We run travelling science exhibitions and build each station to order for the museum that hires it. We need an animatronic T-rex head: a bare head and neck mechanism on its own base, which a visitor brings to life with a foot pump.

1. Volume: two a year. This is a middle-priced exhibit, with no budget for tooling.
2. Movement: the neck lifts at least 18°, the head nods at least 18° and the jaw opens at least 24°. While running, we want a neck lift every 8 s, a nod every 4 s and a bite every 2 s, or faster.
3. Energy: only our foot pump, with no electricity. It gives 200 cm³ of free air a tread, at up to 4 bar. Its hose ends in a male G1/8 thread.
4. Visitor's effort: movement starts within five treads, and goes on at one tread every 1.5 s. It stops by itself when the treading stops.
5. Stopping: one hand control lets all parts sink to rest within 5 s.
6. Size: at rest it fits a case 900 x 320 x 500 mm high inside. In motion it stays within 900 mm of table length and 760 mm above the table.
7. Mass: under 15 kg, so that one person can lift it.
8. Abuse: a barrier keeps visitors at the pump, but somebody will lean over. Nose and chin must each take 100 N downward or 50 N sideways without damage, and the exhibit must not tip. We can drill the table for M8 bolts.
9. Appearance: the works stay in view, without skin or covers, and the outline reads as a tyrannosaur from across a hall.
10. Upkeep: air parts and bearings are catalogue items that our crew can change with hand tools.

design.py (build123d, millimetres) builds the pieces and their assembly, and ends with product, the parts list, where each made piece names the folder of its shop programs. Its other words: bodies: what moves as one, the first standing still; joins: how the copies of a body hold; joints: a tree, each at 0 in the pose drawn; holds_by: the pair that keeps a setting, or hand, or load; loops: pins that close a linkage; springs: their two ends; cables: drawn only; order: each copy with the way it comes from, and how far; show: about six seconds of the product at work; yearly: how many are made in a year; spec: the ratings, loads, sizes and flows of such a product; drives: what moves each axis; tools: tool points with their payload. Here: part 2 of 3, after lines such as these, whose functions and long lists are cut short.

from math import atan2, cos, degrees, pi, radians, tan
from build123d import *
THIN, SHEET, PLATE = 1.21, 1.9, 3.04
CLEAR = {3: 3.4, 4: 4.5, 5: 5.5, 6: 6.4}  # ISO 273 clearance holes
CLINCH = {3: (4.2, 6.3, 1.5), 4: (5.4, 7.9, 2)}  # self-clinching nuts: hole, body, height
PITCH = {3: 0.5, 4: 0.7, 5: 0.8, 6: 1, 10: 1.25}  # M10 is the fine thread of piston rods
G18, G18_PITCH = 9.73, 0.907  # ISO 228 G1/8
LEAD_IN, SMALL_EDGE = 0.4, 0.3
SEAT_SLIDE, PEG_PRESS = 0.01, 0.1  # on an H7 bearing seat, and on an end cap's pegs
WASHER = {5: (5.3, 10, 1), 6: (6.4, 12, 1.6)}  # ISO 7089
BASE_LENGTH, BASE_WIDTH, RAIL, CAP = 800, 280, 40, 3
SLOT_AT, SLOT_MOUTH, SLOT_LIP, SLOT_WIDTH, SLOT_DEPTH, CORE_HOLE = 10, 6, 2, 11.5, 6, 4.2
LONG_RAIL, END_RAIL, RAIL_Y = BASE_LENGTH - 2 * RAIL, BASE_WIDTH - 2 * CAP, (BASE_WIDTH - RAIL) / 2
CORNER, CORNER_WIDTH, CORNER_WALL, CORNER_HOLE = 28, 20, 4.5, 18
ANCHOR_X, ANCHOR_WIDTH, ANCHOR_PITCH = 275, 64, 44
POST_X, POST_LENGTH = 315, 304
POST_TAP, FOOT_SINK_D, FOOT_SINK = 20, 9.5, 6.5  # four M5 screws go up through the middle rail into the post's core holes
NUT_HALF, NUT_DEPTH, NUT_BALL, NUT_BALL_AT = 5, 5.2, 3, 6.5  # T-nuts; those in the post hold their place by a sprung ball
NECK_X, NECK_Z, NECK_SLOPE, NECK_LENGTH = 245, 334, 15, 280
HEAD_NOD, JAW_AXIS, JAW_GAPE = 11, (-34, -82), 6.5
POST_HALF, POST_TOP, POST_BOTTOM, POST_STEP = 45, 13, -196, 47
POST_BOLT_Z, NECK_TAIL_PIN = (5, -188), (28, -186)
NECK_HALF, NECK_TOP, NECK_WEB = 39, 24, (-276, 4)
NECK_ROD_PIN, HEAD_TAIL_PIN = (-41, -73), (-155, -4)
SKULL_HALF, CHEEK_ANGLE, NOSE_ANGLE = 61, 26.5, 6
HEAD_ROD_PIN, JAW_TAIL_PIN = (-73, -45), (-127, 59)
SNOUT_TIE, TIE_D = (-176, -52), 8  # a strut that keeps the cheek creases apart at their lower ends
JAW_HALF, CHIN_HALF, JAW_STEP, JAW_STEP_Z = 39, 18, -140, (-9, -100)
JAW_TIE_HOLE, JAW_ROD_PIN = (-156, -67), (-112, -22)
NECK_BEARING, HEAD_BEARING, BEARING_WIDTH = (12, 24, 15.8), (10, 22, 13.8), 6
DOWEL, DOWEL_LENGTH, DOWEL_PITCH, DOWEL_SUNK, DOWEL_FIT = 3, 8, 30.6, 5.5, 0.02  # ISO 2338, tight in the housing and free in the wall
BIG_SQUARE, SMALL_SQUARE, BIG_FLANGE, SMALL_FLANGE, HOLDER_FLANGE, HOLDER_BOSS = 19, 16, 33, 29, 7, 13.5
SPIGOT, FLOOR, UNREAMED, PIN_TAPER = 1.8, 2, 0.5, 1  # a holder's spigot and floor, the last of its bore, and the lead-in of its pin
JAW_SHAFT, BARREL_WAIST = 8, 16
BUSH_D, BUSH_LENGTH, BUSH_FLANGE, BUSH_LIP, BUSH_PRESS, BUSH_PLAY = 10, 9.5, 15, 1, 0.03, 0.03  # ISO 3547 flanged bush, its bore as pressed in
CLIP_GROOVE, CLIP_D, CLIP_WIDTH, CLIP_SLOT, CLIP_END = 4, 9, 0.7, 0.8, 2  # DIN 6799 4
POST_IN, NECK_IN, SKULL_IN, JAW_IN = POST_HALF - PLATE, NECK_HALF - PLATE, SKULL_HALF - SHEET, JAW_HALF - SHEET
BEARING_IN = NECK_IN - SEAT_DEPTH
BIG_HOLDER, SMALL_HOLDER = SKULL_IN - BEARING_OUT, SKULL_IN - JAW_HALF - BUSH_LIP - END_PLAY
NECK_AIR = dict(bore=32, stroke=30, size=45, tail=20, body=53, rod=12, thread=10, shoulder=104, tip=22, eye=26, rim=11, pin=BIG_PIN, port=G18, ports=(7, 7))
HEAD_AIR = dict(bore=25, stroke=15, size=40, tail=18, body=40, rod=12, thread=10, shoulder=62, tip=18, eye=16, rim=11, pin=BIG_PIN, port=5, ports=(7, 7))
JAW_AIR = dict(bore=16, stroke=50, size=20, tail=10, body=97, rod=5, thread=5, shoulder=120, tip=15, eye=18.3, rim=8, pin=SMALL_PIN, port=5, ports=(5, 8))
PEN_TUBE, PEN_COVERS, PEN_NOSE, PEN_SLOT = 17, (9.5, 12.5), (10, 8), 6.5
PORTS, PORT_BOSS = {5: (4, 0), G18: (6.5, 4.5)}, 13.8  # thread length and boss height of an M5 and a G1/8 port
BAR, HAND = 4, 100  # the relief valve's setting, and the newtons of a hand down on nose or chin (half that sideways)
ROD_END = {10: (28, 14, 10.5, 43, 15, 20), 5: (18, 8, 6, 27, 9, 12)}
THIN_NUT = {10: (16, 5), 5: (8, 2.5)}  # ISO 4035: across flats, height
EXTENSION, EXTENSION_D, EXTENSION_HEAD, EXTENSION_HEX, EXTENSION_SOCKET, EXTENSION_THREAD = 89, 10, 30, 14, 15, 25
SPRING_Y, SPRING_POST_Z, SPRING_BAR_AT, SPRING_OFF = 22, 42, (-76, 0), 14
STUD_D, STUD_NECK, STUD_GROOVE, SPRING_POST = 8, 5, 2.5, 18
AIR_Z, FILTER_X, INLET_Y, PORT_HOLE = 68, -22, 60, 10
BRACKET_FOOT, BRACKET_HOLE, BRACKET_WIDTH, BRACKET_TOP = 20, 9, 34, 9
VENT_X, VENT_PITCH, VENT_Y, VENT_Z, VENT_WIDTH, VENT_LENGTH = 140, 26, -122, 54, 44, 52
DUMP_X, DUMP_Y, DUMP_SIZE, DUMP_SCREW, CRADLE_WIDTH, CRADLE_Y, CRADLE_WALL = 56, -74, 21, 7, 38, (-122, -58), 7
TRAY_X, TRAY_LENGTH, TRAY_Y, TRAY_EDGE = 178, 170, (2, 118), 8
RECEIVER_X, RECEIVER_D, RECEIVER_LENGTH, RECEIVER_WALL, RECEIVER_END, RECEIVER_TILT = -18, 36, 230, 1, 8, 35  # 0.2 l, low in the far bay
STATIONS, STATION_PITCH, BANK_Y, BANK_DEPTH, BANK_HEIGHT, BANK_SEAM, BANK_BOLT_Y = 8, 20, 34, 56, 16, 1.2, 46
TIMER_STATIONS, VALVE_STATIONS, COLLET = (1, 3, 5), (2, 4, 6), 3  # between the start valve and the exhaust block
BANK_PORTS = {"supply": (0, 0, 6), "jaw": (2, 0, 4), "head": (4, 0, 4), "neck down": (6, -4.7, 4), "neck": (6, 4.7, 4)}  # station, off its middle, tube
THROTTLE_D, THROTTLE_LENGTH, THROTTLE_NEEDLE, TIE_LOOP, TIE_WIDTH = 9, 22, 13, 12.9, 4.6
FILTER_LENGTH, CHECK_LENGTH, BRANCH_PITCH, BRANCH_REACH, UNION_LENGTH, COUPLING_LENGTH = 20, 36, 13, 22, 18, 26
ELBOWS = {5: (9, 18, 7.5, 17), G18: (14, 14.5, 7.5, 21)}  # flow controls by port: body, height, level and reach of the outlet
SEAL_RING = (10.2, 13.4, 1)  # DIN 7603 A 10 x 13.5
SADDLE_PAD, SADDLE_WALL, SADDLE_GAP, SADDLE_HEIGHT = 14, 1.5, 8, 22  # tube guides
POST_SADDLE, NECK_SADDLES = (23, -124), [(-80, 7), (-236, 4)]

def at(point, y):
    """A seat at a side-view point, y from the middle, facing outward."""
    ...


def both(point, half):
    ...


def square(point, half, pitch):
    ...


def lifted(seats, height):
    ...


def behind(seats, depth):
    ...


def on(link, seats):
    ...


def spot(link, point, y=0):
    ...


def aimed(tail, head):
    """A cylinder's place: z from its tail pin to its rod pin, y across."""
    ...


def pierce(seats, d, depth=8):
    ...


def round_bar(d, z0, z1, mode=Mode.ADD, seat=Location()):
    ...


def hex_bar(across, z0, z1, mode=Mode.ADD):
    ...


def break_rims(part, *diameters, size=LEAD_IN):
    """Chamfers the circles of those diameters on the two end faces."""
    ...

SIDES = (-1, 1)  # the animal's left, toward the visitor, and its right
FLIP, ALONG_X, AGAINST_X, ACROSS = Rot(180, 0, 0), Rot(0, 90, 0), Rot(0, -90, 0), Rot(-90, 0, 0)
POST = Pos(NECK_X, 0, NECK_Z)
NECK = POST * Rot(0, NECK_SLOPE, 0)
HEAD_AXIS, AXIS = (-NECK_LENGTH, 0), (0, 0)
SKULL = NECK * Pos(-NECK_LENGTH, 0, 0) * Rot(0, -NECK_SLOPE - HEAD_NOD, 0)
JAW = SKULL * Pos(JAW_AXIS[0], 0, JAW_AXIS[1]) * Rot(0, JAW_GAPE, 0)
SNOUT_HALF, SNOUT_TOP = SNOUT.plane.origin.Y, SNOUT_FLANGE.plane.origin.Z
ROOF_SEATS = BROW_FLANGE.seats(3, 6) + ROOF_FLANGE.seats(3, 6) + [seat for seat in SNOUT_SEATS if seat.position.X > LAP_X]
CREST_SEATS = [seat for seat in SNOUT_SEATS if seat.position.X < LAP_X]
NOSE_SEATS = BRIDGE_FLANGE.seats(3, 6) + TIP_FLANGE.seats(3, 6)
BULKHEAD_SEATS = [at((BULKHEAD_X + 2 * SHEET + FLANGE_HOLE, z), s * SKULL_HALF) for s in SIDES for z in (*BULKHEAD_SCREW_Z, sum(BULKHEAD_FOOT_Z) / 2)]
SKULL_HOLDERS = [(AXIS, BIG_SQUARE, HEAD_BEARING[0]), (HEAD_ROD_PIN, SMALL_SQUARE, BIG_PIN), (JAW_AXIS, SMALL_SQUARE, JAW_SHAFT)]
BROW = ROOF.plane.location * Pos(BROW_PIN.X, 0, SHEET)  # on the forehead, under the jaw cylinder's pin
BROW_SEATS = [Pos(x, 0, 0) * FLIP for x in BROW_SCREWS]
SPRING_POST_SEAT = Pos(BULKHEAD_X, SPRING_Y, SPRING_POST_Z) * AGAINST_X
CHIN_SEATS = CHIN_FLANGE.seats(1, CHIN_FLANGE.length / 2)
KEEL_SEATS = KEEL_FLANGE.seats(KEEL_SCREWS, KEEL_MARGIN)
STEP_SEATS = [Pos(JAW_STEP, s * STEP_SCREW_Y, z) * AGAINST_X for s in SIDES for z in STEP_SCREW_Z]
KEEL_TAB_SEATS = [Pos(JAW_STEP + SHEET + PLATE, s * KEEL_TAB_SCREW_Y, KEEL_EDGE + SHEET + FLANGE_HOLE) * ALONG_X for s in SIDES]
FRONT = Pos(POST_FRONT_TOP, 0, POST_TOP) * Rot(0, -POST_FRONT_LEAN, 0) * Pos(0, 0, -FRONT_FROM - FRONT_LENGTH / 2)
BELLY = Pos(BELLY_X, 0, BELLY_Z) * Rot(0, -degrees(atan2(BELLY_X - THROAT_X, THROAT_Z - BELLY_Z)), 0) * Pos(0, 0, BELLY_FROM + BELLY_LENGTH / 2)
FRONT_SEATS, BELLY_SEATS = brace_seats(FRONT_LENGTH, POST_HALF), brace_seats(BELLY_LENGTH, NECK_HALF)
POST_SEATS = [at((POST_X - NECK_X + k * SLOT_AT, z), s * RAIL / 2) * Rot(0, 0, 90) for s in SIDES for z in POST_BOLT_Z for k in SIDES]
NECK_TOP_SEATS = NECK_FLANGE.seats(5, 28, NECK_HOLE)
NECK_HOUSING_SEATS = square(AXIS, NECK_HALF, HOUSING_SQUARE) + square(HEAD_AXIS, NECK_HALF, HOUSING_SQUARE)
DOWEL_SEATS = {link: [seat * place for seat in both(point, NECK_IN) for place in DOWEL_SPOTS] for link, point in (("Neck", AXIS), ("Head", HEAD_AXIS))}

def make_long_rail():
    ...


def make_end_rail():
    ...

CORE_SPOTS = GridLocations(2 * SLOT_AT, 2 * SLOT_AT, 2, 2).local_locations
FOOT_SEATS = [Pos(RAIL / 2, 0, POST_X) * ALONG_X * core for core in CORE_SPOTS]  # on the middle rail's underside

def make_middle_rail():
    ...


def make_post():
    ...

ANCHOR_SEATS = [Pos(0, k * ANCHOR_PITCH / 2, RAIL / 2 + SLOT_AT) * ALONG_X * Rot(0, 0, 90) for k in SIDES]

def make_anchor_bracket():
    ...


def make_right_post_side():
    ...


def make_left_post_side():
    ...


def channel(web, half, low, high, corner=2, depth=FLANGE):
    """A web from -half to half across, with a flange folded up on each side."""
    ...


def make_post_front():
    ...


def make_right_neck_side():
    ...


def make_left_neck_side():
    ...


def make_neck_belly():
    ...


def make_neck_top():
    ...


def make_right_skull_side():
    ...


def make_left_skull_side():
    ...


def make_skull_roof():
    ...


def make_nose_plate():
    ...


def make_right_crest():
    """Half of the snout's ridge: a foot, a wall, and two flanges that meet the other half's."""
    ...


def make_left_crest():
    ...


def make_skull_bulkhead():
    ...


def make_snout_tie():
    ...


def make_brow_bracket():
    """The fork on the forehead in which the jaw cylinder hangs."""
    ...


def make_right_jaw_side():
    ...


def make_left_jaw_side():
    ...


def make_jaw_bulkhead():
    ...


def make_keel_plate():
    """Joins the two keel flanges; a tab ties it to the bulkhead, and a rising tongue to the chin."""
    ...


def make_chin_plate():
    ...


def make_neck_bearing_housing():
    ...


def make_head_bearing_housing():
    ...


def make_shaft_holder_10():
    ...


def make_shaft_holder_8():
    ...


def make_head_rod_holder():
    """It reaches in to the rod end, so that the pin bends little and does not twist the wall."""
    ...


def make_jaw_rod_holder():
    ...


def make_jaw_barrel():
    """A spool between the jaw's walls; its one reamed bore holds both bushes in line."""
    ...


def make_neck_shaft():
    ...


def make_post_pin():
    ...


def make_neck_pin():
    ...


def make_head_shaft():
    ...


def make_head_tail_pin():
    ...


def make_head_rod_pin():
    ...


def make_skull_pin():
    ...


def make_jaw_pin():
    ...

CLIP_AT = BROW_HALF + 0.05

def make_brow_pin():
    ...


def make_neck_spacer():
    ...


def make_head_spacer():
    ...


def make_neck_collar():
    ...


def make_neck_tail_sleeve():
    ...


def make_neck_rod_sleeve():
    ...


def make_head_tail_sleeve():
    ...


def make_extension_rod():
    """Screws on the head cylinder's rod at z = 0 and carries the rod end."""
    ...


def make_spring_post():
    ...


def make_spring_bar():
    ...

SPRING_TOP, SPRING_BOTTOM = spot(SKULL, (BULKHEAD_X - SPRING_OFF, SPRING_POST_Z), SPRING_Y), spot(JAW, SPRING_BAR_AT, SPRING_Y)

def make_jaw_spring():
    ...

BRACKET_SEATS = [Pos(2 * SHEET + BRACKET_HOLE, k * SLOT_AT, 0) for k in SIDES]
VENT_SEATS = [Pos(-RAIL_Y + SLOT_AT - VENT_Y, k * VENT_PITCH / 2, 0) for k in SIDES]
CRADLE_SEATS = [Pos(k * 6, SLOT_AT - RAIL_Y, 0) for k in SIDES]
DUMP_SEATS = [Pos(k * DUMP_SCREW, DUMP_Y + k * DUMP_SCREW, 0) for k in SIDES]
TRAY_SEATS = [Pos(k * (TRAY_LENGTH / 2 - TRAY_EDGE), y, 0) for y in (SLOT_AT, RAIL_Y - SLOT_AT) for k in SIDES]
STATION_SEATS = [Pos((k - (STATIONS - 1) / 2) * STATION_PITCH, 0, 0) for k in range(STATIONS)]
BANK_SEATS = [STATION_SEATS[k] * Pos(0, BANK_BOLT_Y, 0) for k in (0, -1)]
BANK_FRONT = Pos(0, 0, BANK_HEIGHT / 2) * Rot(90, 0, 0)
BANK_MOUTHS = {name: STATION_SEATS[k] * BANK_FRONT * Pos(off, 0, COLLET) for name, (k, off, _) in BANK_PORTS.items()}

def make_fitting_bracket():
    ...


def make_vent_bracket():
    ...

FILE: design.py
def make_valve_cradle():
    with BuildPart() as part:
        channel(Plane.XY, CRADLE_WIDTH / 2, *CRADLE_Y, depth=CRADLE_WALL)
        pierce(CRADLE_SEATS, CLEAR[5])
        pierce(DUMP_SEATS, CLINCH[3][0])
    return part.part


def make_manifold_plate():
    with BuildPart() as part:
        with BuildSketch(), Locations((0, sum(TRAY_Y) / 2)):
            RectangleRounded(TRAY_LENGTH, TRAY_Y[1] - TRAY_Y[0], 4)
        extrude(amount=PLATE)
        pierce(TRAY_SEATS, CLEAR[5])
        pierce(on(Pos(0, BANK_Y, 0), BANK_SEATS), CLINCH[4][0])
    return part.part


# ---------------------------------------------------------------- bought parts
def cap_screw(d, length):
    """ISO 4762."""
    head, key = {3: (5.5, 2.5), 4: (7, 3), 5: (8.5, 4), 6: (10, 5)}[d]
    with BuildPart() as part:
        round_bar(head, 0, d)
        chamfer(part.edges().sort_by(Axis.Z)[-1], d / 12)
        round_bar(d, -length, 0)
        hex_bar(key, 0.45 * d, d, Mode.SUBTRACT)
    return part.part


def button_screw(d, length):
    """ISO 7380."""
    head, height, key = 1.9 * d, 0.55 * d, {3: 2, 4: 2.5, 5: 3}[d]
    with BuildPart() as part:
        with BuildSketch(Plane.XZ):
            with BuildLine():
                Polyline((0.4 * d, height), (0, height), (0, -length), (d / 2, -length), (d / 2, 0), (head / 2, 0), (head / 2, 0.15 * height))
                RadiusArc((head / 2, 0.15 * height), (0.4 * d, height), -1.2 * d)
            make_face()
        revolve()
        hex_bar(key, 0.35 * height, height, Mode.SUBTRACT)
    return part.part


def ring(bore, outside, height):
    with BuildPart() as part:
        round_bar(outside, 0, height)
        round_bar(bore, 0, height, Mode.SUBTRACT)
    return part.part


def thin_nut(d):
    across, height = THIN_NUT[d]
    with BuildPart() as part:
        hex_bar(across, 0, height)
        round_bar(d, 0, height, Mode.SUBTRACT)
    return part.part


def clinch_nut(d):
    shank, body, height = CLINCH[d]
    with BuildPart() as part:
        round_bar(body, 0, height)
        round_bar(shank, -0.9, 0)
        round_bar(d, -0.9, height, Mode.SUBTRACT)
    return part.part


def make_e_clip():
    with BuildPart() as part:
        with BuildSketch():
            Circle(CLIP_D / 2)
            Circle(CLIP_GROOVE / 2, mode=Mode.SUBTRACT)
            Rectangle(CLIP_D, 0.83 * CLIP_GROOVE, align=(Align.MIN, Align.CENTER), mode=Mode.SUBTRACT)
        extrude(amount=CLIP_WIDTH)
    return part.part


def make_dowel():
    with BuildPart() as part:
        round_bar(DOWEL, 0, DOWEL_LENGTH)
        break_rims(part, DOWEL, size=SMALL_EDGE)
    return part.part


def make_jaw_bush():
    with BuildPart() as part:
        round_bar(BUSH_FLANGE, 0, BUSH_LIP)
        round_bar(BUSH_D + BUSH_PRESS, BUSH_LIP - BUSH_LENGTH, 0)
        round_bar(JAW_SHAFT + BUSH_PLAY, -BUSH_LENGTH, BUSH_LIP, Mode.SUBTRACT)
        break_rims(part, BUSH_D + BUSH_PRESS, JAW_SHAFT + BUSH_PLAY, size=SMALL_EDGE)
    return part.part


def t_nut(ball=False):
    """Origin on the rail's face, x along the slot. A sprung ball bears on the slot's floor."""
    half = [(2.9, -1), (2.9, -SLOT_LIP), (4.15, -SLOT_LIP), (4.15, -4.2), (3.2, -NUT_DEPTH)]
    with BuildPart() as part:
        with BuildSketch(Plane.YZ.offset(-NUT_HALF)):
            Polygon(*half, *[(-y, z) for y, z in half[::-1]], align=None)
        extrude(amount=NUT_HALF + (NUT_BALL_AT + NUT_BALL if ball else NUT_HALF))
        round_bar(5, -SLOT_DEPTH, 0, Mode.SUBTRACT)
        if ball:
            with Locations((NUT_BALL_AT, 0, NUT_BALL / 2 - SLOT_DEPTH)):
                Sphere(NUT_BALL / 2)
    return part.part


CORNER_SEATS = [Pos(CORNER_HOLE, 0, 0), Pos(0, 0, CORNER_HOLE) * ALONG_X]


def make_corner_bracket():
    with BuildPart() as part:
        with BuildSketch(Plane.XZ):
            Polygon((0, 0), (CORNER, 0), (CORNER, CORNER_WALL), (CORNER_WALL, CORNER), (0, CORNER), align=None)
        extrude(amount=CORNER_WIDTH / 2, both=True)
        with Locations((CORNER_WALL, 0, CORNER_WALL)):
            Box(CORNER, CORNER_WIDTH - 5, CORNER, align=(Align.MIN, Align.CENTER, Align.MIN), mode=Mode.SUBTRACT)
        pierce(CORNER_SEATS, CLEAR[5], 10)
    return part.part


def make_end_cap():
    with BuildPart() as part:
        with BuildSketch():
            RectangleRounded(RAIL, RAIL, 1.5)
        extrude(amount=CAP)
        for peg in CORE_SPOTS:
            round_bar(CORE_HOLE + PEG_PRESS, -6, 0, seat=peg)
    return part.part


def ports(air):
    """The cap-side and the rod-side port."""
    return [Pos(-air["size"] / 2 - PORTS[air["port"]][1], 0, air["tail"] + z) * AGAINST_X for z in (air["ports"][0], air["body"] - air["ports"][1])]


def barrel(air):
    """A cylinder's fixed part, about its tail pin."""
    size, tail, front, eye = air["size"], air["tail"], air["tail"] + air["body"], air["rim"]
    with BuildPart() as part:
        if air is JAW_AIR:
            round_bar(PEN_TUBE, tail, front)
            round_bar(PEN_NOSE[0], front, front + PEN_NOSE[1])
            for z, cover in (tail, PEN_COVERS[0]), (front, -PEN_COVERS[1]):
                with BuildSketch(Plane.XY.offset(z)):
                    RectangleRounded(size, air["eye"], 4)
                extrude(amount=cover)
        else:
            with BuildSketch(Plane.XY.offset(tail)):
                RectangleRounded(size, size, 5)
                with GridLocations(size - 11, size - 11, 2, 2):
                    Circle(2.75, mode=Mode.SUBTRACT)
                with GridLocations(12, size, 2, 2):
                    Circle(2.2, mode=Mode.SUBTRACT)
            extrude(amount=air["body"])
        with BuildSketch(Plane.XZ):
            Circle(eye)
            Rectangle(2 * eye, tail, align=(Align.CENTER, Align.MIN))
            Circle(air["pin"] / 2, mode=Mode.SUBTRACT)
        extrude(amount=air["eye"] / 2, both=True)
        if air is JAW_AIR:
            Box(size, PEN_SLOT, 2 * tail, mode=Mode.SUBTRACT)
        inside = (air["body"] - air["stroke"]) / 3
        round_bar(air["bore"], tail + inside, front - inside, Mode.SUBTRACT)
        round_bar(air["rod"] + 0.1, front - inside, air["shoulder"], Mode.SUBTRACT)
        round_bar(2, tail + air["ports"][0], front - air["ports"][1], Mode.SUBTRACT, Pos(-air["rod"] / 2 - 2, 0, 0))
        depth, boss = PORTS[air["port"]]
        for port in ports(air):
            if boss:
                round_bar(PORT_BOSS, -boss, 0, seat=port)
            round_bar(air["port"], -depth - 0.5, 0, Mode.SUBTRACT, port)
            round_bar(3, air["rod"] / 2 + 0.5 - size / 2 - boss, 0, Mode.SUBTRACT, port)
    return part.part


def piston_rod(air):
    """A cylinder's moving part, drawn in."""
    inside = (air["body"] - air["stroke"]) / 3
    start = air["tail"] + inside
    with BuildPart() as part:
        round_bar(air["bore"] - 0.1, start, start + inside)
        round_bar(air["rod"], start, air["shoulder"])
        round_bar(air["thread"], start, air["shoulder"] + air["tip"])
    return part.part


def rod_end(d):
    """Origin on its pin, the shank toward -z."""
    head, ball, width, length, shank, depth = ROD_END[d]
    with BuildPart() as part:
        round_bar(shank, -length, -head / 2 + 1)
        hex_bar(shank + 1.5, -length, -length + 0.65 * d)
        round_bar(head, -width / 2, width / 2, seat=Rot(90, 0, 0))
        round_bar(d + 3, -ball / 2, ball / 2, seat=Rot(90, 0, 0))
        round_bar(d, -ball, ball, Mode.SUBTRACT, Rot(90, 0, 0))
        round_bar(d, -length, depth - length, Mode.SUBTRACT)
    return part.part


OUTLETS = {port: Pos(reach, 0, level) * ALONG_X for port, (_, _, level, reach) in ELBOWS.items()}


def flow_control(port):
    (body, height, level, reach), depth, outlet = ELBOWS[port], PORTS[port][0], OUTLETS[port]
    with BuildPart() as part:
        round_bar(port, -depth, 0)
        hex_bar(body - 1, 0, 2.5)
        round_bar(body, 2.5, level + 5)
        round_bar(body / 3, 0, height)
        round_bar(body * 2 / 3, max(height - 3, level + 5), height)
        round_bar(8.5, -reach, 0, seat=outlet)
        round_bar(4, -10, 0, Mode.SUBTRACT, outlet)
        round_bar(2.5, -reach, 0, Mode.SUBTRACT, outlet)
        round_bar(2, -depth, level, Mode.SUBTRACT)
    return part.part


def make_tube_saddle():
    """A loop on an adhesive pad; the tubes slide through it along x."""
    with BuildPart() as part:
        Box(SADDLE_PAD, SADDLE_PAD, SADDLE_WALL, align=(Align.CENTER, Align.CENTER, Align.MIN))
        with BuildSketch(Plane.YZ), Locations((0, SADDLE_HEIGHT / 2 + SADDLE_WALL)):
            RectangleRounded(SADDLE_GAP + 2 * SADDLE_WALL, SADDLE_HEIGHT + 2 * SADDLE_WALL, 2 + SADDLE_WALL)
            RectangleRounded(SADDLE_GAP, SADDLE_HEIGHT, 2, mode=Mode.SUBTRACT)
        extrude(amount=2, both=True)
    return part.part


def make_breather():
    with BuildPart() as part:
        round_bar(4, -10, 0)
        round_bar(7, 0, 8)
        round_bar(2.5, -10, 6, Mode.SUBTRACT)
    return part.part


def make_lift_throttle():
    """Its stem plugs into a 4 mm socket at z = 0; the needle stands toward +y."""
    needle = Pos(0, 0, THROTTLE_LENGTH / 3) * ACROSS
    with BuildPart() as part:
        round_bar(4, -10, 0)
        round_bar(THROTTLE_D, 0, THROTTLE_LENGTH)
        round_bar(3, 0, THROTTLE_NEEDLE, seat=needle)
        round_bar(6, THROTTLE_NEEDLE - 3, THROTTLE_NEEDLE, seat=needle)
        round_bar(4, THROTTLE_LENGTH - 10, THROTTLE_LENGTH, Mode.SUBTRACT)
        round_bar(2.5, -10, THROTTLE_LENGTH, Mode.SUBTRACT)
    return part.part


def make_valve_bank():
    """Eight stacked modules: the start valve, a timer and a valve each for jaw, head and neck, and the exhaust block with its silencer."""
    with BuildPart() as part:
        with BuildSketch(Plane.XZ):
            with GridLocations(STATION_PITCH, 0, STATIONS, 1):
                Rectangle(STATION_PITCH - BANK_SEAM, BANK_HEIGHT, align=(Align.CENTER, Align.MIN))
            Rectangle((STATIONS - 1) * STATION_PITCH, BANK_HEIGHT - 2 * BANK_SEAM, align=(Align.CENTER, Align.MIN))
        extrude(amount=-BANK_DEPTH)
        for k in TIMER_STATIONS:  # the needles for its two times
            for y in BANK_DEPTH / 3, 2 * BANK_DEPTH / 3:
                round_bar(6, BANK_HEIGHT, BANK_HEIGHT + 2, seat=STATION_SEATS[k] * Pos(0, y, 0))
        for k in VALVE_STATIONS:  # the button that works it by hand
            round_bar(4, BANK_HEIGHT, BANK_HEIGHT + 1, seat=STATION_SEATS[k] * Pos(0, BANK_DEPTH / 2, 0))
        round_bar(11, 0, 12, seat=STATION_SEATS[-1] * BANK_FRONT)
        for name, (_, _, size) in BANK_PORTS.items():
            round_bar(size + 4.5, -COLLET, 0, seat=BANK_MOUTHS[name])
            round_bar(size, -12, 0, Mode.SUBTRACT, BANK_MOUTHS[name])
        pierce(BANK_SEATS, CLEAR[4], 3 * BANK_HEIGHT)
    return part.part


RECEIVER_PORTS = [FLIP, Pos(0, 0, RECEIVER_LENGTH)]


def make_receiver():
    """A tube with a G1/8 port in each end."""
    with BuildPart() as part:
        round_bar(RECEIVER_D, 0, RECEIVER_LENGTH)
        break_rims(part, RECEIVER_D, size=2)
        round_bar(RECEIVER_D - 2 * RECEIVER_WALL, RECEIVER_END, RECEIVER_LENGTH - RECEIVER_END, Mode.SUBTRACT)
        for port in RECEIVER_PORTS:
            round_bar(G18, -RECEIVER_END, 0, Mode.SUBTRACT, port)
    return part.part


def make_cable_tie():
    """Closed round three 6 mm tubes that run along z."""
    with BuildPart() as part:
        round_bar(TIE_LOOP + 2, -TIE_WIDTH / 2, TIE_WIDTH / 2)
        with Locations((0, -TIE_LOOP / 2 - 2, 0)):
            Box(5, 4, TIE_WIDTH + 2)
        round_bar(TIE_LOOP, -TIE_WIDTH, TIE_WIDTH, Mode.SUBTRACT)
    return part.part


def push_in(thread, thread_length, body, length, tube):
    """A straight unit: a male thread toward -z, a push-in socket at its top."""
    with BuildPart() as part:
        round_bar(thread, -thread_length, 0)
        hex_bar(body, 0, 5)
        round_bar(body, 5, length - 2)
        round_bar(tube + 2, length - 2, length - 1)
        round_bar(tube + 5, length - 1, length)
        round_bar(tube, length - 12, length, Mode.SUBTRACT)
        round_bar(thread / 2, -thread_length, length, Mode.SUBTRACT)
    return part.part


def socket(across, length, round_d, through):
    """A straight unit with a female G1/8 at z = 0."""
    with BuildPart() as part:
        hex_bar(across, 0, 8)
        round_bar(round_d, 8, length)
        round_bar(G18, 0, 7.5, Mode.SUBTRACT)
        if through:
            round_bar(5, 0, length, Mode.SUBTRACT)
            round_bar(G18, length - 9, length, Mode.SUBTRACT)
    return part.part


BRANCH_MOUTHS = [Pos(0, -BRANCH_REACH, 11 + k * BRANCH_PITCH) * Rot(90, 0, 0) for k in range(3)]


def make_branch():
    length = 3 * BRANCH_PITCH + 5
    with BuildPart() as part:
        round_bar(G18, -8.5, 0)
        hex_bar(14, 0, 4)
        round_bar(14, 4, length)
        for seat in BRANCH_MOUTHS:
            round_bar(11.5, -BRANCH_REACH, 0, seat=seat)
            round_bar(6, -12, 0, Mode.SUBTRACT, seat)
            round_bar(4, -BRANCH_REACH, 0, Mode.SUBTRACT, seat)
        round_bar(5, -8.5, length - 3, Mode.SUBTRACT)
    return part.part


def make_plug():
    with BuildPart() as part:
        round_bar(G18, -8.5, 0)
        round_bar(13, 0, 2.5)
        hex_bar(5, -2, 2.5, Mode.SUBTRACT)
    return part.part


DUMP_LEVEL, DUMP_FLOOR = 15, 6
DUMP_MOUTH, DUMP_VENT = Pos(-DUMP_SIZE / 2 - 18, DUMP_Y, DUMP_LEVEL) * AGAINST_X, Pos(DUMP_SIZE / 2 - 1, DUMP_Y, DUMP_LEVEL)


def make_dump_valve():
    """Air comes in at the side; a quarter turn of the knob opens it to the vent opposite."""
    with BuildPart() as part:
        with Locations((0, DUMP_Y, 0)):
            Box(DUMP_SIZE, DUMP_SIZE, DUMP_SIZE, align=(Align.CENTER, Align.CENTER, Align.MIN))
        round_bar(11, -18, 0, seat=DUMP_MOUTH)
        round_bar(6, -12, 0, Mode.SUBTRACT, DUMP_MOUTH)
        round_bar(4, -DUMP_SIZE - 18, 0, Mode.SUBTRACT, DUMP_MOUTH)
        round_bar(10.1, DUMP_FLOOR, DUMP_SIZE, Mode.SUBTRACT, Pos(0, DUMP_Y, 0))
        pierce(DUMP_SEATS, CLEAR[3], 3 * DUMP_SIZE)
    return part.part


def make_dump_knob():
    with BuildPart() as part:
        round_bar(10, DUMP_FLOOR, DUMP_SIZE + 4)
        with Locations((0, 0, DUMP_SIZE + 4)):
            Box(5, 20, 6, align=(Align.CENTER, Align.CENTER, Align.MIN))
        pierce([Pos(0, 0, DUMP_LEVEL) * Rot(90, 0, 0)], 4, 12)
    return part.part


# ---------------------------------------------------------------- where the copies stand
NECK_PINS = spot(POST, NECK_TAIL_PIN), spot(NECK, NECK_ROD_PIN)
HEAD_PINS = spot(NECK, HEAD_TAIL_PIN), spot(SKULL, HEAD_ROD_PIN)
JAW_PINS = spot(SKULL, JAW_TAIL_PIN), spot(JAW, JAW_ROD_PIN)
NECK_RAM, HEAD_RAM, JAW_RAM = (aimed(*pins) for pins in (NECK_PINS, HEAD_PINS, JAW_PINS))
NECK_EYE, HEAD_EYE, JAW_EYE = (aimed(a, b) * Pos(0, 0, (b - a).length) for a, b in (NECK_PINS, HEAD_PINS, JAW_PINS))
EXTENSION_AT = HEAD_RAM * Pos(0, 0, HEAD_AIR["shoulder"] + THIN_NUT[10][1] + 1)
FRAME_CORNERS = [Plane((k * LONG_RAIL / 2, y, RAIL / 2 + SLOT_AT), (-k, 0, 0), (0, way, 0)).location
                 for y, way in ((-RAIL / 2, -1), (RAIL / 2, 1), (RAIL / 2 - RAIL_Y, 1), (RAIL_Y - RAIL / 2, -1)) for k in SIDES]
POST_CORNERS = [Plane((POST_X + k * RAIL / 2, s * SLOT_AT, RAIL), (k, 0, 0), (0, 0, 1)).location for k in SIDES for s in SIDES]
ANCHORS = [Pos(ANCHOR_X, s * RAIL / 2, 0) * Rot(0, 0, 90 * s) for s in SIDES]
FILTER_BRACKET, INLET_BRACKET = Pos(FILTER_X, RAIL_Y, RAIL), Pos((BASE_LENGTH - RAIL) / 2 - SLOT_AT - 2 * SHEET - BRACKET_HOLE, INLET_Y, RAIL)
VENT_BRACKET, CRADLE, TRAY = Pos(VENT_X, VENT_Y, RAIL) * Rot(0, 0, 90), Pos(DUMP_X, 0, RAIL), Pos(TRAY_X, 0, RAIL)
BANK, DUMP = TRAY * Pos(0, BANK_Y, PLATE), CRADLE * Pos(0, 0, SHEET)
FILTER, UNION = FILTER_BRACKET * Pos(SHEET, 0, AIR_Z - RAIL) * ALONG_X, INLET_BRACKET * Pos(0, 0, AIR_Z - RAIL) * AGAINST_X
COUPLING, CHECK = behind([UNION, FILTER], SHEET + SEAL_RING[2])[0], Pos(FILTER_X - SEAL_RING[2], RAIL_Y, AIR_Z) * AGAINST_X
RECEIVER = Pos(RECEIVER_X, RAIL / 2 + AIR_Z - RAIL, RAIL / 2) * ALONG_X
RECEIVER_BRACKETS = [Plane((x, RAIL / 2, RAIL / 2), (k, 0, 0), (0, 1, 0)).location for k, x in zip(SIDES, (RECEIVER_X, RECEIVER_X + RECEIVER_LENGTH))]
RECEIVER_MOUTH, DRAIN = lifted(on(RECEIVER, RECEIVER_PORTS), SHEET)  # both go in with thread sealant
BRANCHES = [CHECK * Pos(0, 0, CHECK_LENGTH), RECEIVER_MOUTH * Rot(0, 0, -RECEIVER_TILT - 90)]
THROTTLES = {link: BANK * BANK_MOUTHS[link] for link in ("neck", "head", "jaw")}
LOOM = [Plane(point, (0, 0, 1), heading).location for point, heading in (((-100, -52, 49), (1, -0.4, 0)), ((-42, -54, 50), (1, 0.1, 0)))]
RELIEF, BLEED = (VENT_BRACKET * Pos(SHEET, k * VENT_PITCH / 2, VENT_Z - RAIL) * ALONG_X for k in (1, -1))
CONTROLS = {link: [ram * port * Rot(0, 0, turn) for port, turn in zip(ports(air), turns)] for link, ram, air, turns in (
    ("neck", NECK_RAM, NECK_AIR, (180, -150)), ("head", HEAD_RAM, HEAD_AIR, (180, -135)), ("jaw", JAW_RAM, JAW_AIR, (-35, -40)))}
CAP_SIDE = {link: CONTROLS[link][0] * OUTLETS[air["port"]] for link, air in zip(CONTROLS, (NECK_AIR, HEAD_AIR, JAW_AIR))}
SPRING_AT = aimed(SPRING_BOTTOM, SPRING_TOP) * Pos(0, 0, -STUD_NECK / 2)

# Seats on the rails' faces, each with a T-nut under it.
SLOT_SEATS = {
    "middle": [c * CORNER_SEATS[0] for c in FRAME_CORNERS[:4]], "near": [c * CORNER_SEATS[0] for c in FRAME_CORNERS[4:6]],
    "far": [c * CORNER_SEATS[0] for c in FRAME_CORNERS[6:]],
    "front": [c * CORNER_SEATS[1] for c in FRAME_CORNERS[::2]], "back": [c * CORNER_SEATS[1] for c in FRAME_CORNERS[1::2]],
    "foot": [c * CORNER_SEATS[0] for c in POST_CORNERS], "anchor": [a * seat for a in ANCHORS for seat in ANCHOR_SEATS],
    "receiver front": on(RECEIVER_BRACKETS[0], BRACKET_SEATS), "receiver back": on(RECEIVER_BRACKETS[1], BRACKET_SEATS),
    "tray near": on(TRAY, TRAY_SEATS[:2]), "tray far": on(TRAY, TRAY_SEATS[2:]),
    "filter": on(FILTER_BRACKET, BRACKET_SEATS), "inlet": [INLET_BRACKET * seat * Rot(0, 0, 90) for seat in BRACKET_SEATS],
    "valves": on(CRADLE, CRADLE_SEATS) + [VENT_BRACKET * seat * Rot(0, 0, 90) for seat in VENT_SEATS]}
POST_SLOT_SEATS = {"post": [c * CORNER_SEATS[1] for c in POST_CORNERS], "sides": on(POST, POST_SEATS)}
BRACKETED = ("filter", "inlet", "valves", "receiver front", "receiver back")
JOURNAL_SEATS = {6: {"neck axis": on(POST, both(AXIS, POST_HALF))},
                 5: {"neck tail": on(POST, both(NECK_TAIL_PIN, POST_HALF)), "neck rod": on(NECK, both(NECK_ROD_PIN, NECK_HALF))}}
SKIN_SEATS = on(SKULL, ROOF_SEATS + CREST_SEATS + NOSE_SEATS)

# Standard parts by the joint that they fasten.
PLACES = {
    "T-nut": SLOT_SEATS,
    "Ball T-nut": {k: [Plane(seat.position, (0, 0, -1), Plane(seat).z_dir).location for seat in seats] for k, seats in POST_SLOT_SEATS.items()},
    "Button screw M5x10": {k: lifted((SLOT_SEATS | POST_SLOT_SEATS)[k], CORNER_WALL) for k in ("middle", "near", "far", "front", "back", "foot", "post")},
    "Button screw M5x8": {**{k: lifted(SLOT_SEATS[k], PLATE) for k in ("anchor", "tray near", "tray far")},
                          **{k: lifted(SLOT_SEATS[k], SHEET + WASHER[5][2]) for k in BRACKETED}},
    "Washer M5": {k: lifted(SLOT_SEATS[k], SHEET) for k in BRACKETED} | JOURNAL_SEATS[5], "Washer M6": JOURNAL_SEATS[6],
    "Cap screw M5x8": {"sides": lifted(POST_SLOT_SEATS["sides"], PLATE)},
    "Cap screw M5x50": {"post": lifted(on(Pos(0, 0, RAIL / 2) * ALONG_X, FOOT_SEATS), -FOOT_SINK)},
    "Cap screw M6x12": {**{k: lifted(seats, WASHER[6][2]) for k, seats in JOURNAL_SEATS[6].items()},
                        "head tail": on(NECK, both(HEAD_TAIL_PIN, NECK_IN + SPIGOT)), "head axis": on(SKULL, both(AXIS, SKULL_IN + SPIGOT)),
                        "head rod": on(SKULL, both(HEAD_ROD_PIN, SKULL_IN + SPIGOT))},
    "Cap screw M5x12": {**{k: lifted(seats, WASHER[5][2]) for k, seats in JOURNAL_SEATS[5].items()}, "jaw axis": on(SKULL, both(JAW_AXIS, SKULL_IN + SPIGOT))},
    "Cap screw M3x10": {"jaw rod": on(JAW, both(JAW_ROD_PIN, JAW_IN + SPIGOT))},
    "Dowel": {link: lifted(on(NECK, seats), -DOWEL_SUNK) for link, seats in DOWEL_SEATS.items()},
    "Cap screw M3x25": {"dump": lifted(on(DUMP, DUMP_SEATS), DUMP_SIZE)},
    "Cap screw M4x22": {"bank": lifted(on(BANK, BANK_SEATS), BANK_HEIGHT)},
    "Button screw M4x10": {"spring post": behind([SKULL * SPRING_POST_SEAT], SHEET), "spring bar": on(JAW, both(SPRING_BAR_AT, JAW_HALF))},
    "Button screw M3x8": {"front": on(POST * FRONT, FRONT_SEATS), "housings": on(NECK, NECK_HOUSING_SEATS),
                          "neck top": lifted(on(NECK, NECK_TOP_SEATS), SHEET), "belly": on(NECK * BELLY, BELLY_SEATS),
                          "head tail": on(NECK, square(HEAD_TAIL_PIN, NECK_HALF, BIG_SQUARE)),
                          **{k: on(SKULL, square(p, SKULL_HALF, pitch)) for k, (p, pitch, _) in zip(("head axis", "head rod", "jaw axis"), SKULL_HOLDERS)},
                          "brow": lifted(on(SKULL * BROW, BROW_SEATS), SHEET), "chin": lifted(on(JAW, CHIN_SEATS), SHEET),
                          "snout tie": on(SKULL, both(SNOUT_TIE, SNOUT_HALF)), "step": on(JAW, STEP_SEATS), "keel tab": on(JAW, KEEL_TAB_SEATS),
                          "jaw barrel": on(JAW, square(AXIS, JAW_HALF, SMALL_SQUARE)), "jaw rod": on(JAW, square(JAW_ROD_PIN, JAW_HALF, SMALL_SQUARE))},
    "Button screw M3x6": {"roof": lifted(on(SKULL, ROOF_SEATS), SHEET), "crest": lifted(on(SKULL, CREST_SEATS), THIN),
                          "nose": lifted(on(SKULL, NOSE_SEATS), SHEET), "bulkhead": on(SKULL, BULKHEAD_SEATS), "keel": on(JAW, KEEL_SEATS)},
    "Clinch nut M3": {**{f"{hand} {link} side": behind([seat for seat in seats if seat.position.Y * s > 0], t)
                         for link, seats, t in (("neck", on(NECK, NECK_TOP_SEATS), PLATE), ("skull", SKIN_SEATS, SHEET))
                         for hand, s in zip(("Left", "Right"), SIDES)},
                      "Skull bulkhead": behind(on(SKULL, BULKHEAD_SEATS), 2 * SHEET), "Jaw bulkhead": behind(on(JAW, STEP_SEATS), SHEET + PLATE),
                      "Keel plate": behind(on(JAW, KEEL_SEATS + CHIN_SEATS), 2 * SHEET) + behind(on(JAW, KEEL_TAB_SEATS), PLATE + SHEET),
                      "Neck belly": behind(on(NECK * BELLY, BELLY_SEATS), PLATE + SHEET),
                      "Post front": behind(on(POST * FRONT, FRONT_SEATS), PLATE + SHEET), "Valve cradle": behind(on(CRADLE, DUMP_SEATS), 0)},
    "Clinch nut M4": {"Manifold plate": behind(on(BANK, BANK_SEATS), PLATE)},
    "Corner bracket": {"middle": FRAME_CORNERS[:4], "near": FRAME_CORNERS[4:6], "far": FRAME_CORNERS[6:], "foot": POST_CORNERS},
    "End cap": {"End rail-1": both((RAIL / 2 - BASE_LENGTH / 2, RAIL / 2), END_RAIL / 2), "End rail-2": both((BASE_LENGTH / 2 - RAIL / 2, RAIL / 2), END_RAIL / 2),
                "Post-1": [Pos(POST_X, 0, RAIL + POST_LENGTH)]},
    "Shaft holder 10": {"head tail": on(NECK, both(HEAD_TAIL_PIN, NECK_IN)), "head axis": on(SKULL, both(AXIS, SKULL_IN))},

    "Shaft holder 8": {"jaw axis": on(SKULL, both(JAW_AXIS, SKULL_IN))},
    "Head rod holder": {"head rod": on(SKULL, both(HEAD_ROD_PIN, SKULL_IN))}, "Jaw rod holder": {"jaw rod": on(JAW, both(JAW_ROD_PIN, JAW_IN))},
    "Neck flow control": {"neck": CONTROLS["neck"]}, "Lift throttle": {link: [seat] for link, seat in THROTTLES.items()},
    "Flow control": {link: CONTROLS[link] for link in ("head", "jaw")},
    "Breather": {link: [CONTROLS[link][1] * OUTLETS[5]] for link in ("head", "jaw")},
    "Sealing ring": {"brackets": behind([UNION, FILTER], SHEET)},
    "Tube saddle": {"Left post side": [POST * at(POST_SADDLE, -POST_IN) * FLIP * Rot(0, 0, 90)],
                    "Left neck side": [NECK * at(point, -NECK_IN) * FLIP for point in NECK_SADDLES]}}


def every(piece, shape):
    return [seat * shape for seats in PLACES[piece].values() for seat in seats]


def each(seats, shape):
    return [seat * shape for seat in seats]


if __name__ == "__main__":
    neck_inner, head_inner = (ring(b[0], b[2], BEARING_WIDTH) for b in (NECK_BEARING, HEAD_BEARING))
    neck_outer, head_outer = (ring(b[2] + 0.6, b[1], BEARING_WIDTH) for b in (NECK_BEARING, HEAD_BEARING))
    assembly = Compound(children=[
        Pos(0, 0, RAIL / 2) * ALONG_X * make_middle_rail(),  # Middle rail-1
        *each([Pos(0, s * RAIL_Y, RAIL / 2) * ALONG_X for s in SIDES], make_long_rail()),  # Long rail
        *each([Pos(k * (BASE_LENGTH - RAIL) / 2, 0, RAIL / 2) * ACROSS for k in SIDES], make_end_rail()),  # End rail
        Pos(POST_X, 0, RAIL + POST_LENGTH / 2) * make_post(),  # Post-1
        *each(ANCHORS, make_anchor_bracket()),  # Anchor bracket
        POST * make_left_post_side(),  # Left post side-1
        POST * make_right_post_side(),  # Right post side-1
        POST * FRONT * make_post_front(),  # Post front-1
        POST * ACROSS * make_neck_shaft(),  # Neck shaft-1
        POST * at(AXIS, BEARING_IN) * make_neck_spacer(),  # Neck spacer-1
        *each(on(POST, both(AXIS, POST_IN)), make_neck_collar()),  # Neck collar
        *each(on(POST, both(AXIS, BEARING_IN)), neck_inner),  # Neck bearing inner
        *each(on(NECK, both(AXIS, BEARING_IN)), neck_outer),  # Neck bearing outer
        NECK * ACROSS * make_neck_bearing_housing(),  # Neck bearing housing-1
        NECK * make_left_neck_side(),  # Left neck side-1
        NECK * make_right_neck_side(),  # Right neck side-1
        NECK * make_neck_top(),  # Neck top-1
        NECK * BELLY * make_neck_belly(),  # Neck belly-1
        Pos(NECK_PINS[0]) * ACROSS * make_post_pin(),  # Post pin-1
        NECK * Pos(NECK_ROD_PIN[0], 0, NECK_ROD_PIN[1]) * ACROSS * make_neck_pin(),  # Neck pin-1
        Pos(HEAD_PINS[0]) * ACROSS * make_head_tail_pin(),  # Head tail pin-1
        *each(on(POST, both(NECK_TAIL_PIN, POST_IN)), make_neck_tail_sleeve()),  # Neck tail sleeve
        *each(on(NECK, both(NECK_ROD_PIN, NECK_IN)), make_neck_rod_sleeve()),  # Neck rod sleeve
        NECK_RAM * barrel(NECK_AIR),  # Neck cylinder-1
        NECK_RAM * piston_rod(NECK_AIR),  # Neck piston rod-1
        *each([NECK_EYE, HEAD_EYE], rod_end(10)),  # Rod end M10
        *each(behind([NECK_EYE, HEAD_EYE], ROD_END[10][3]) + behind([EXTENSION_AT], 0), thin_nut(10)),  # Lock nut M10
        NECK * Pos(-NECK_LENGTH, 0, 0) * ACROSS * make_head_bearing_housing(),  # Head bearing housing-1
        *each(on(NECK, both(HEAD_AXIS, BEARING_IN)), head_outer),  # Head bearing outer
        *each(on(SKULL, both(AXIS, BEARING_IN)), head_inner),  # Head bearing inner
        SKULL * ACROSS * make_head_shaft(),  # Head shaft-1
        SKULL * at(AXIS, BEARING_IN) * make_head_spacer(),  # Head spacer-1
        *every("Shaft holder 10", make_shaft_holder_10()),  # Shaft holder 10
        *every("Shaft holder 8", make_shaft_holder_8()),  # Shaft holder 8
        *each(on(NECK, both(HEAD_TAIL_PIN, NECK_IN - BIG_HOLDER)), make_head_tail_sleeve()),  # Head tail sleeve
        *every("Head rod holder", make_head_rod_holder()),  # Head rod holder
        Pos(HEAD_PINS[1]) * ACROSS * make_head_rod_pin(),  # Head rod pin-1
        JAW * ACROSS * make_skull_pin(),  # Skull pin-1
        HEAD_RAM * barrel(HEAD_AIR),  # Head cylinder-1
        HEAD_RAM * piston_rod(HEAD_AIR),  # Head piston rod-1
        EXTENSION_AT * make_extension_rod(),  # Extension rod-1
        SKULL * make_left_skull_side(),  # Left skull side-1
        SKULL * make_right_skull_side(),  # Right skull side-1
        SKULL * make_skull_roof(),  # Skull roof-1
        SKULL * make_left_crest(),  # Left crest-1
        SKULL * make_right_crest(),  # Right crest-1
        SKULL * make_nose_plate(),  # Nose plate-1
        SKULL * make_skull_bulkhead(),  # Skull bulkhead-1
        Pos(spot(SKULL, SNOUT_TIE)) * ACROSS * make_snout_tie(),  # Snout tie-1
        SKULL * BROW * make_brow_bracket(),  # Brow bracket-1
        Pos(JAW_PINS[0]) * ACROSS * make_brow_pin(),  # Brow pin-1
        *each([seat * Rot(0, 0, 90 * s) for seat, s in zip(on(SKULL, both(JAW_TAIL_PIN, CLIP_AT)), SIDES)], make_e_clip()),  # E-clip
        SKULL * SPRING_POST_SEAT * make_spring_post(),  # Spring post-1
        SPRING_AT * make_jaw_spring(),  # Jaw spring-1
        JAW_RAM * barrel(JAW_AIR),  # Jaw cylinder-1
        JAW_RAM * piston_rod(JAW_AIR),  # Jaw piston rod-1
        JAW_EYE * rod_end(5),  # Rod end M5-1
        behind([JAW_EYE], ROD_END[5][3])[0] * thin_nut(5),  # Lock nut M5-1
        JAW * make_left_jaw_side(),  # Left jaw side-1
        JAW * make_right_jaw_side(),  # Right jaw side-1
        JAW * make_jaw_bulkhead(),  # Jaw bulkhead-1
        JAW * make_keel_plate(),  # Keel plate-1
        JAW * make_chin_plate(),  # Chin plate-1
        JAW * ACROSS * make_jaw_barrel(),  # Jaw barrel-1
        *each(on(JAW, both(AXIS, JAW_HALF)), make_jaw_bush()),  # Jaw bush
        Pos(JAW_PINS[1]) * ACROSS * make_jaw_pin(),  # Jaw pin-1
        *every("Jaw rod holder", make_jaw_rod_holder()),  # Jaw rod holder
        Pos(spot(JAW, SPRING_BAR_AT)) * ACROSS * make_spring_bar(),  # Spring bar-1
        *each([FILTER_BRACKET, INLET_BRACKET, *RECEIVER_BRACKETS], make_fitting_bracket()),  # Fitting bracket
        VENT_BRACKET * make_vent_bracket(),  # Vent bracket-1
        CRADLE * make_valve_cradle(),  # Valve cradle-1
        TRAY * make_manifold_plate(),  # Manifold plate-1
        BANK * make_valve_bank(),  # Valve bank-1
        RECEIVER * make_receiver(),  # Air receiver-1
        DRAIN * make_plug(),  # Drain plug-1
        UNION * push_in(G18, 8.5, 13, UNION_LENGTH, 6),  # Inlet union-1
        COUPLING * socket(14, COUPLING_LENGTH, 15, True),  # Pump coupling-1
        FILTER * push_in(G18, 8.5, 14, FILTER_LENGTH, 6),  # Air filter-1
        CHECK * socket(16, CHECK_LENGTH, 15, True),  # Check valve-1
        *each(BRANCHES, make_branch()),  # Branch
        RELIEF * push_in(G18, 8.5, 13, VENT_LENGTH, 6),  # Relief valve-1
        BLEED * push_in(G18, 8.5, 13, VENT_LENGTH, 6),  # Bleed valve-1
        *each(behind([RELIEF, BLEED], SHEET), socket(13, 11, 12, False)),  # Silencer
        DUMP * make_dump_valve(),  # Dump valve-1
        DUMP * Pos(0, DUMP_Y, 0) * make_dump_knob(),  # Dump knob-1
        *every("Lift throttle", make_lift_throttle()),  # Lift throttle
        *every("Neck flow control", flow_control(G18)),  # Neck flow control
        *every("Flow control", flow_control(5)),  # Flow control
        *every("Sealing ring", ring(*SEAL_RING)),  # Sealing ring
        *every("Tube saddle", make_tube_saddle()),  # Tube saddle
        *each(LOOM, make_cable_tie()),  # Cable tie
        *every("Breather", make_breather()),  # Breather
        *every("Corner bracket", make_corner_bracket()),  # Corner bracket
        *every("End cap", make_end_cap()),  # End cap
        *every("T-nut", t_nut()),  # T-nut
        *every("Ball T-nut", t_nut(ball=True)),  # Ball T-nut
        *every("Dowel", make_dowel()),  # Dowel
        *every("Washer M5", ring(*WASHER[5])),  # Washer M5
        *every("Washer M6", ring(*WASHER[6])),  # Washer M6
        *every("Clinch nut M3", clinch_nut(3)),  # Clinch nut M3
        *every("Clinch nut M4", clinch_nut(4)),  # Clinch nut M4
        *every("Button screw M3x6", button_screw(3, 6)),  # Button screw M3x6
        *every("Button screw M3x8", button_screw(3, 8)),  # Button screw M3x8
        *every("Button screw M4x10", button_screw(4, 10)),  # Button screw M4x10
        *every("Button screw M5x8", button_screw(5, 8)),  # Button screw M5x8
        *every("Button screw M5x10", button_screw(5, 10)),  # Button screw M5x10
        *every("Cap screw M3x10", cap_screw(3, 10)),  # Cap screw M3x10
        *every("Cap screw M3x25", cap_screw(3, 25)),  # Cap screw M3x25
        *every("Cap screw M4x22", cap_screw(4, 22)),  # Cap screw M4x22
        *every("Cap screw M5x8", cap_screw(5, 8)),  # Cap screw M5x8
        *every("Cap screw M5x12", cap_screw(5, 12)),  # Cap screw M5x12
        *every("Cap screw M5x50", cap_screw(5, 50)),  # Cap screw M5x50
        *every("Cap screw M6x12", cap_screw(6, 12)),  # Cap screw M6x12
    ])


# ---------------------------------------------------------------- product
def named(piece, *groups):
    """The names of a piece's copies in those groups of PLACES."""
    flat = [group for group, seats in PLACES[piece].items() for _ in seats]
    return [f"{piece}-{k + 1}" for group in groups for k, own in enumerate(flat) if own == group]


def pair(piece):
    return [f"{piece}-1", f"{piece}-2"]


def way(seat, direction=(0, 0, 1)):
    return [round(v, 6) for v in (seat * Pos(direction)).position - seat.position]


def put(copies, direction=None, travel=30):
    step = {"put": [copies] if isinstance(copies, str) else copies}
    return {**step, "from": direction, "travel": travel} if direction else step


def fitted(piece, *groups, travel=15, side=0, sense=1):
    """Steps that bring each copy in along its own axis, one for each direction; with a side, only the copies there."""
    steps = {}
    for group in groups:
        for name, seat in zip(named(piece, group), PLACES[piece][group]):
            if seat.position.Y * side >= 0:
                steps.setdefault(tuple(sense * v for v in way(seat)), []).append(name)
    return [put(names, list(direction), travel) for direction, names in steps.items()]


def outward(copies, travel=30):
    """A left and a right copy, each from its own side."""
    return [put(copy, [0, s, 0], travel) for copy, s in zip(copies, SIDES)]


def group(name, *steps):
    return {"group": name, "steps": [s for step in steps for s in (step if isinstance(step, list) else [step])]}


def clinched(sheet, *more, size="Clinch nut M3"):
    return group(sheet, put(f"{sheet}-1"), fitted(size, sheet, travel=4), *more)


def holders(side, *pivots):
    """Holders go into a loose wall by their spigots and are screwed to it there."""
    cups = [step for piece in PLACES if " holder" in piece for step in fitted(piece, *[p for p in pivots if p in PLACES[piece]], side=side, sense=-1)]
    return cups + fitted("Button screw M3x8", *pivots, side=side)


def journal_screw(d, place, side):
    """A cap screw that comes with its captive washer (ISO 10644)."""
    screw, washer = (named(piece, place)[side > 0] for piece in (f"Cap screw M{d}x12", f"Washer M{d}"))
    return [group(f"{screw} and washer", put(screw), put(washer, [0, -side, 0], 15)), put(f"@{screw} and washer", [0, side, 0], 15)]


def cornered(rail_name):
    """Corner brackets on a rail."""
    brackets = zip(named("Corner bracket", rail_name), PLACES["Corner bracket"][rail_name])
    return [put(name, way(seat)) for name, seat in brackets] + fitted("Button screw M5x10", rail_name)


def doweled(link):
    """A housing with its dowels."""
    return group(f"{link} housing", put(f"{link} bearing housing-1"), fitted("Dowel", link))


def bearings(link):
    """Stacked by hand on the neck's left wall: a bearing, the housing over it, the spacer, and the other bearing."""
    left, right = ([f"{link} bearing outer-{k}", f"{link} bearing inner-{k}"] for k in (1, 2))
    return [put(left, RIGHT), put(f"@{link} housing", RIGHT), put(f"{link} spacer-1", RIGHT, 80), put(right, RIGHT, 12)]


def ram(link):
    """A cylinder with its flow controls and breather."""
    fittings = ("Neck flow control",) if link == "Neck" else ("Flow control", "Breather")
    return [put([f"{link} cylinder-1", f"{link} piston rod-1"]), *[step for piece in fittings for step in fitted(piece, link.lower())]]


def thread(male, d, start, end, pitch=None):
    return {"male": male, "d": d, "pitch": pitch or PITCH.get(d, G18_PITCH), "from": list(start), "to": list(end)}


def tapped(d, seats, depth):
    return [thread(False, d, seat.position, (seat * Pos(0, 0, -depth)).position) for seat in seats]


def stud(d, length):
    return [thread(True, d, (0, 0, 0), (0, 0, -length))]


def made(name, material, finish, **more):
    return {name: {"folder": name.lower().replace(" ", "_"), "material": material, "finish": finish, **more}}


def unit(name, finish, grams, threads=(), material="brass"):
    return {"bought": name, "finish": finish, "material": material, "grams": grams, "threads": list(threads)}


def cylinder(link, air, kind, grams, finish):
    name = f"air cylinder {air['bore']} x {air['stroke']} with end bumpers, {kind}"
    tip = air["shoulder"] + air["tip"]
    return {f"{link} cylinder": unit(name, finish, grams[0], tapped(air["port"], ports(air), PORTS[air["port"]][0] + 0.5), "aluminium"),
            f"{link} piston rod": unit(name, "chrome", grams[1], [thread(True, air["thread"], (0, 0, air["shoulder"]), (0, 0, tip))], "stainless steel")}


def ram_joints(link, parent, pins, place, air, swing):
    return [{"name": f"{link} cylinder swing", "type": "hinge", "on": parent, "moves": f"{link} cylinder", "at": pins[0], "axis": RIGHT, "range": swing},
            {"name": f"{link} stroke", "type": "slide", "on": f"{link} cylinder", "moves": f"{link} rod", "at": pins[0], "axis": way(place), "range": [0, air["stroke"]]}]


def thrust(air):
    """Newtons at the relief pressure, less 15% for the seals."""
    return 0.85 * BAR / 10 * air["bore"] ** 2 * pi / 4


def drive(link, air, least, most):
    """Torque on the least and the largest lever, in mm."""
    return {"joint": link.lower(), "by": [f"{link} cylinder-1", f"{link} piston rod-1"], "speed": SPEEDS[link.lower()], "brake": False,
            "rated": round(thrust(air) * least / 1000, 1), "peak": round(thrust(air) * most / 1000, 1)}


def mouth(body, seat, sense=1):
    """A tube's end in a push-in socket."""
    return [body, (seat * Pos(0, 0, -8)).position, [sense * v for v in way(seat)]]


def via(body, link, x, y, z, direction):
    return [body, (link * Pos(x, y, z)).position, way(link, Vector(direction).normalized())]


def laid(*points):
    return [via("base", Location(), *p) for p in points]


def branch(k, outlet, sense=1):
    return mouth("base", BRANCHES[k] * BRANCH_MOUTHS[outlet], sense)


def throttle(link):
    return mouth("base", THROTTLES[link] * Pos(0, 0, THROTTLE_LENGTH))


def tied(turn):
    """A tube's way straight through each cable tie, at one corner of the bundle of three."""
    return [via("base", tie * Rot(0, 0, turn), 3.5, 0, 4 * k, UP) for tie in LOOM for k in SIDES]


def timed(link, travel, seconds):
    """Where an axis stands after so long: its timer sends it out for half of each period, and back for the other half."""
    half = PERIODS[link] / 2
    out, back = min(seconds % PERIODS[link], half), max(seconds % PERIODS[link] - half, 0)
    return round(max(min(SPEEDS[link] * out, travel) - SPEEDS[link] * back, 0), 1)


def tube(d, finish, *through):
    return {"d": d, "finish": finish, "through": list(through)}


SHEET_AL, BAR_AL, STAINLESS, ORANGE, SATIN = "aluminium 5052-H32", "aluminium 6061-T6", "stainless steel 303", "#d9550f paint", "aluminium"
PIN_STEEL, PIN_HRC = "stainless steel 420", 32  # quenched and tempered, then ground
UP, DOWN, LEFT, RIGHT, FORWARD, BACKWARD = [0, 0, 1], [0, 0, -1], [0, -1, 0], [0, 1, 0], [-1, 0, 0], [1, 0, 0]
SKULL_UP, HANDS = way(SKULL), (("Left", -1), ("Right", 1))
# Degrees a second that the throttles are set to, out and back, and seconds that the timers are set to
SPEEDS, PERIODS = {"neck": 15, "head": 25, "jaw": 45}, {"neck": 8, "head": 4, "jaw": 2}

PIECES = {}
for names, material, finish in (
        (["Middle rail", "Long rail", "End rail", "Post"], "aluminium 6063-T6", SATIN),
        (["Left neck side", "Right neck side", "Neck top", "Left skull side", "Right skull side", "Skull roof"], SHEET_AL, ORANGE),
        (["Left crest", "Right crest"], SHEET_AL, "black paint"),
        (["Anchor bracket", "Left post side", "Right post side", "Post front", "Neck belly", "Nose plate", "Skull bulkhead", "Left jaw side", "Right jaw side",
          "Jaw bulkhead", "Keel plate", "Chin plate", "Fitting bracket", "Vent bracket", "Valve cradle", "Manifold plate"], SHEET_AL, SATIN),
        (["Neck bearing housing", "Head bearing housing", "Shaft holder 10", "Shaft holder 8", "Head rod holder", "Jaw rod holder", "Jaw barrel",
          "Neck spacer", "Head spacer", "Neck collar", "Brow bracket", "Snout tie"], BAR_AL, SATIN),
        (["Neck shaft", "Head shaft", "Skull pin", "Post pin", "Neck pin", "Head tail pin", "Head rod pin", "Jaw pin", "Brow pin"], PIN_STEEL, "stainless steel"),
        (["Spring post", "Spring bar", "Extension rod"], STAINLESS, "stainless steel"),
        (["Neck tail sleeve", "Neck rod sleeve", "Head tail sleeve"], "acetal (POM)", "black plastic"),
        (["Jaw spring"], "stainless steel 304", "stainless steel")):
    for name in names:
        PIECES |= made(name, material, finish)
PIECES["Extension rod"]["threads"] = [*tapped(10, [FLIP], EXTENSION_SOCKET), thread(True, EXTENSION_D, (0, 0, EXTENSION - EXTENSION_THREAD), (0, 0, EXTENSION))]
PIECES |= {name: {"bought": {"Button": "ISO7380 ", "Cap": "ISO4762 "}[name.split()[0]] + name.split()[-1], "finish": "stainless steel"} for name in PLACES if " screw " in name}
PIECES |= {f"{link} bearing {side}": {"bought": f"BEARING {size}"} for link, size in (("Neck", 6901), ("Head", 6900)) for side in ("inner", "outer")}
PIECES |= {f"Rod end M{d}": unit(f"rod end bearing {d}, female M{d} x {PITCH[d]}", "zinc steel", grams, tapped(d, [Pos(0, 0, -ROD_END[d][3]) * FLIP], ROD_END[d][5]), "steel")
           for d, grams in ((10, 72), (5, 17))}
PIECES |= cylinder("Neck", NECK_AIR, "compact type with tail eye, 10 bar", (230, 110), "dark grey paint")
PIECES |= cylinder("Head", HEAD_AIR, "compact type with tail eye, 10 bar", (150, 55), SATIN)
PIECES |= cylinder("Jaw", JAW_AIR, "pen type CJ2D16 with tail clevis, 7 bar", (60, 20), "stainless steel")
PIECES |= {
    "Lock nut M10": {"bought": "ISO4035 M10x1.25"},
    "Lock nut M5": {"bought": "ISO4035 M5"}, "Dowel": {"bought": f"ISO2338 {DOWEL}x{DOWEL_LENGTH}"},
    "Washer M5": {"bought": "ISO7089 M5"}, "Washer M6": {"bought": "ISO7089 M6"},
    "Clinch nut M3": {"bought": "CLINCH M3"}, "Clinch nut M4": {"bought": "CLINCH M4"}, "E-clip": {"bought": "DIN6799 4"},
    "Jaw bush": unit("flanged bush ISO 3547 8 x 10 x 9.5, bronze lined with PTFE, runs dry", "bronze", 2.5, material="phosphor bronze"),
    "Ball T-nut": unit("T-slot nut M5 for slot 6, with spring ball", "zinc steel", 3, tapped(5, [Pos(0, 0, -1)], 4.2), "steel"),
    "T-nut": unit("T-slot nut M5 for slot 6", "zinc steel", 2, tapped(5, [Pos(0, 0, -1)], 4.2), "steel"),
    "Corner bracket": unit("die-cast corner bracket 28 x 28 x 20 for slot 6", SATIN, 15, material="aluminium"),
    "End cap": unit("profile end cap 40 x 40", "grey plastic", 6, material="PA6"),
    "Pump coupling": unit("coupling sleeve, female G1/8 at both ends, 10 bar", "nickel", 22, tapped(G18, [FLIP], 7.5) + tapped(G18, [Pos(0, 0, COUPLING_LENGTH)], 9)),
    "Inlet union": unit("push-in fitting G1/8 for 6 mm tube", "nickel", 12, stud(G18, 8.5)),
    "Air filter": unit("in-line air filter 40 um, G1/8 to 6 mm tube", "black plastic", 12, stud(G18, 8.5)),
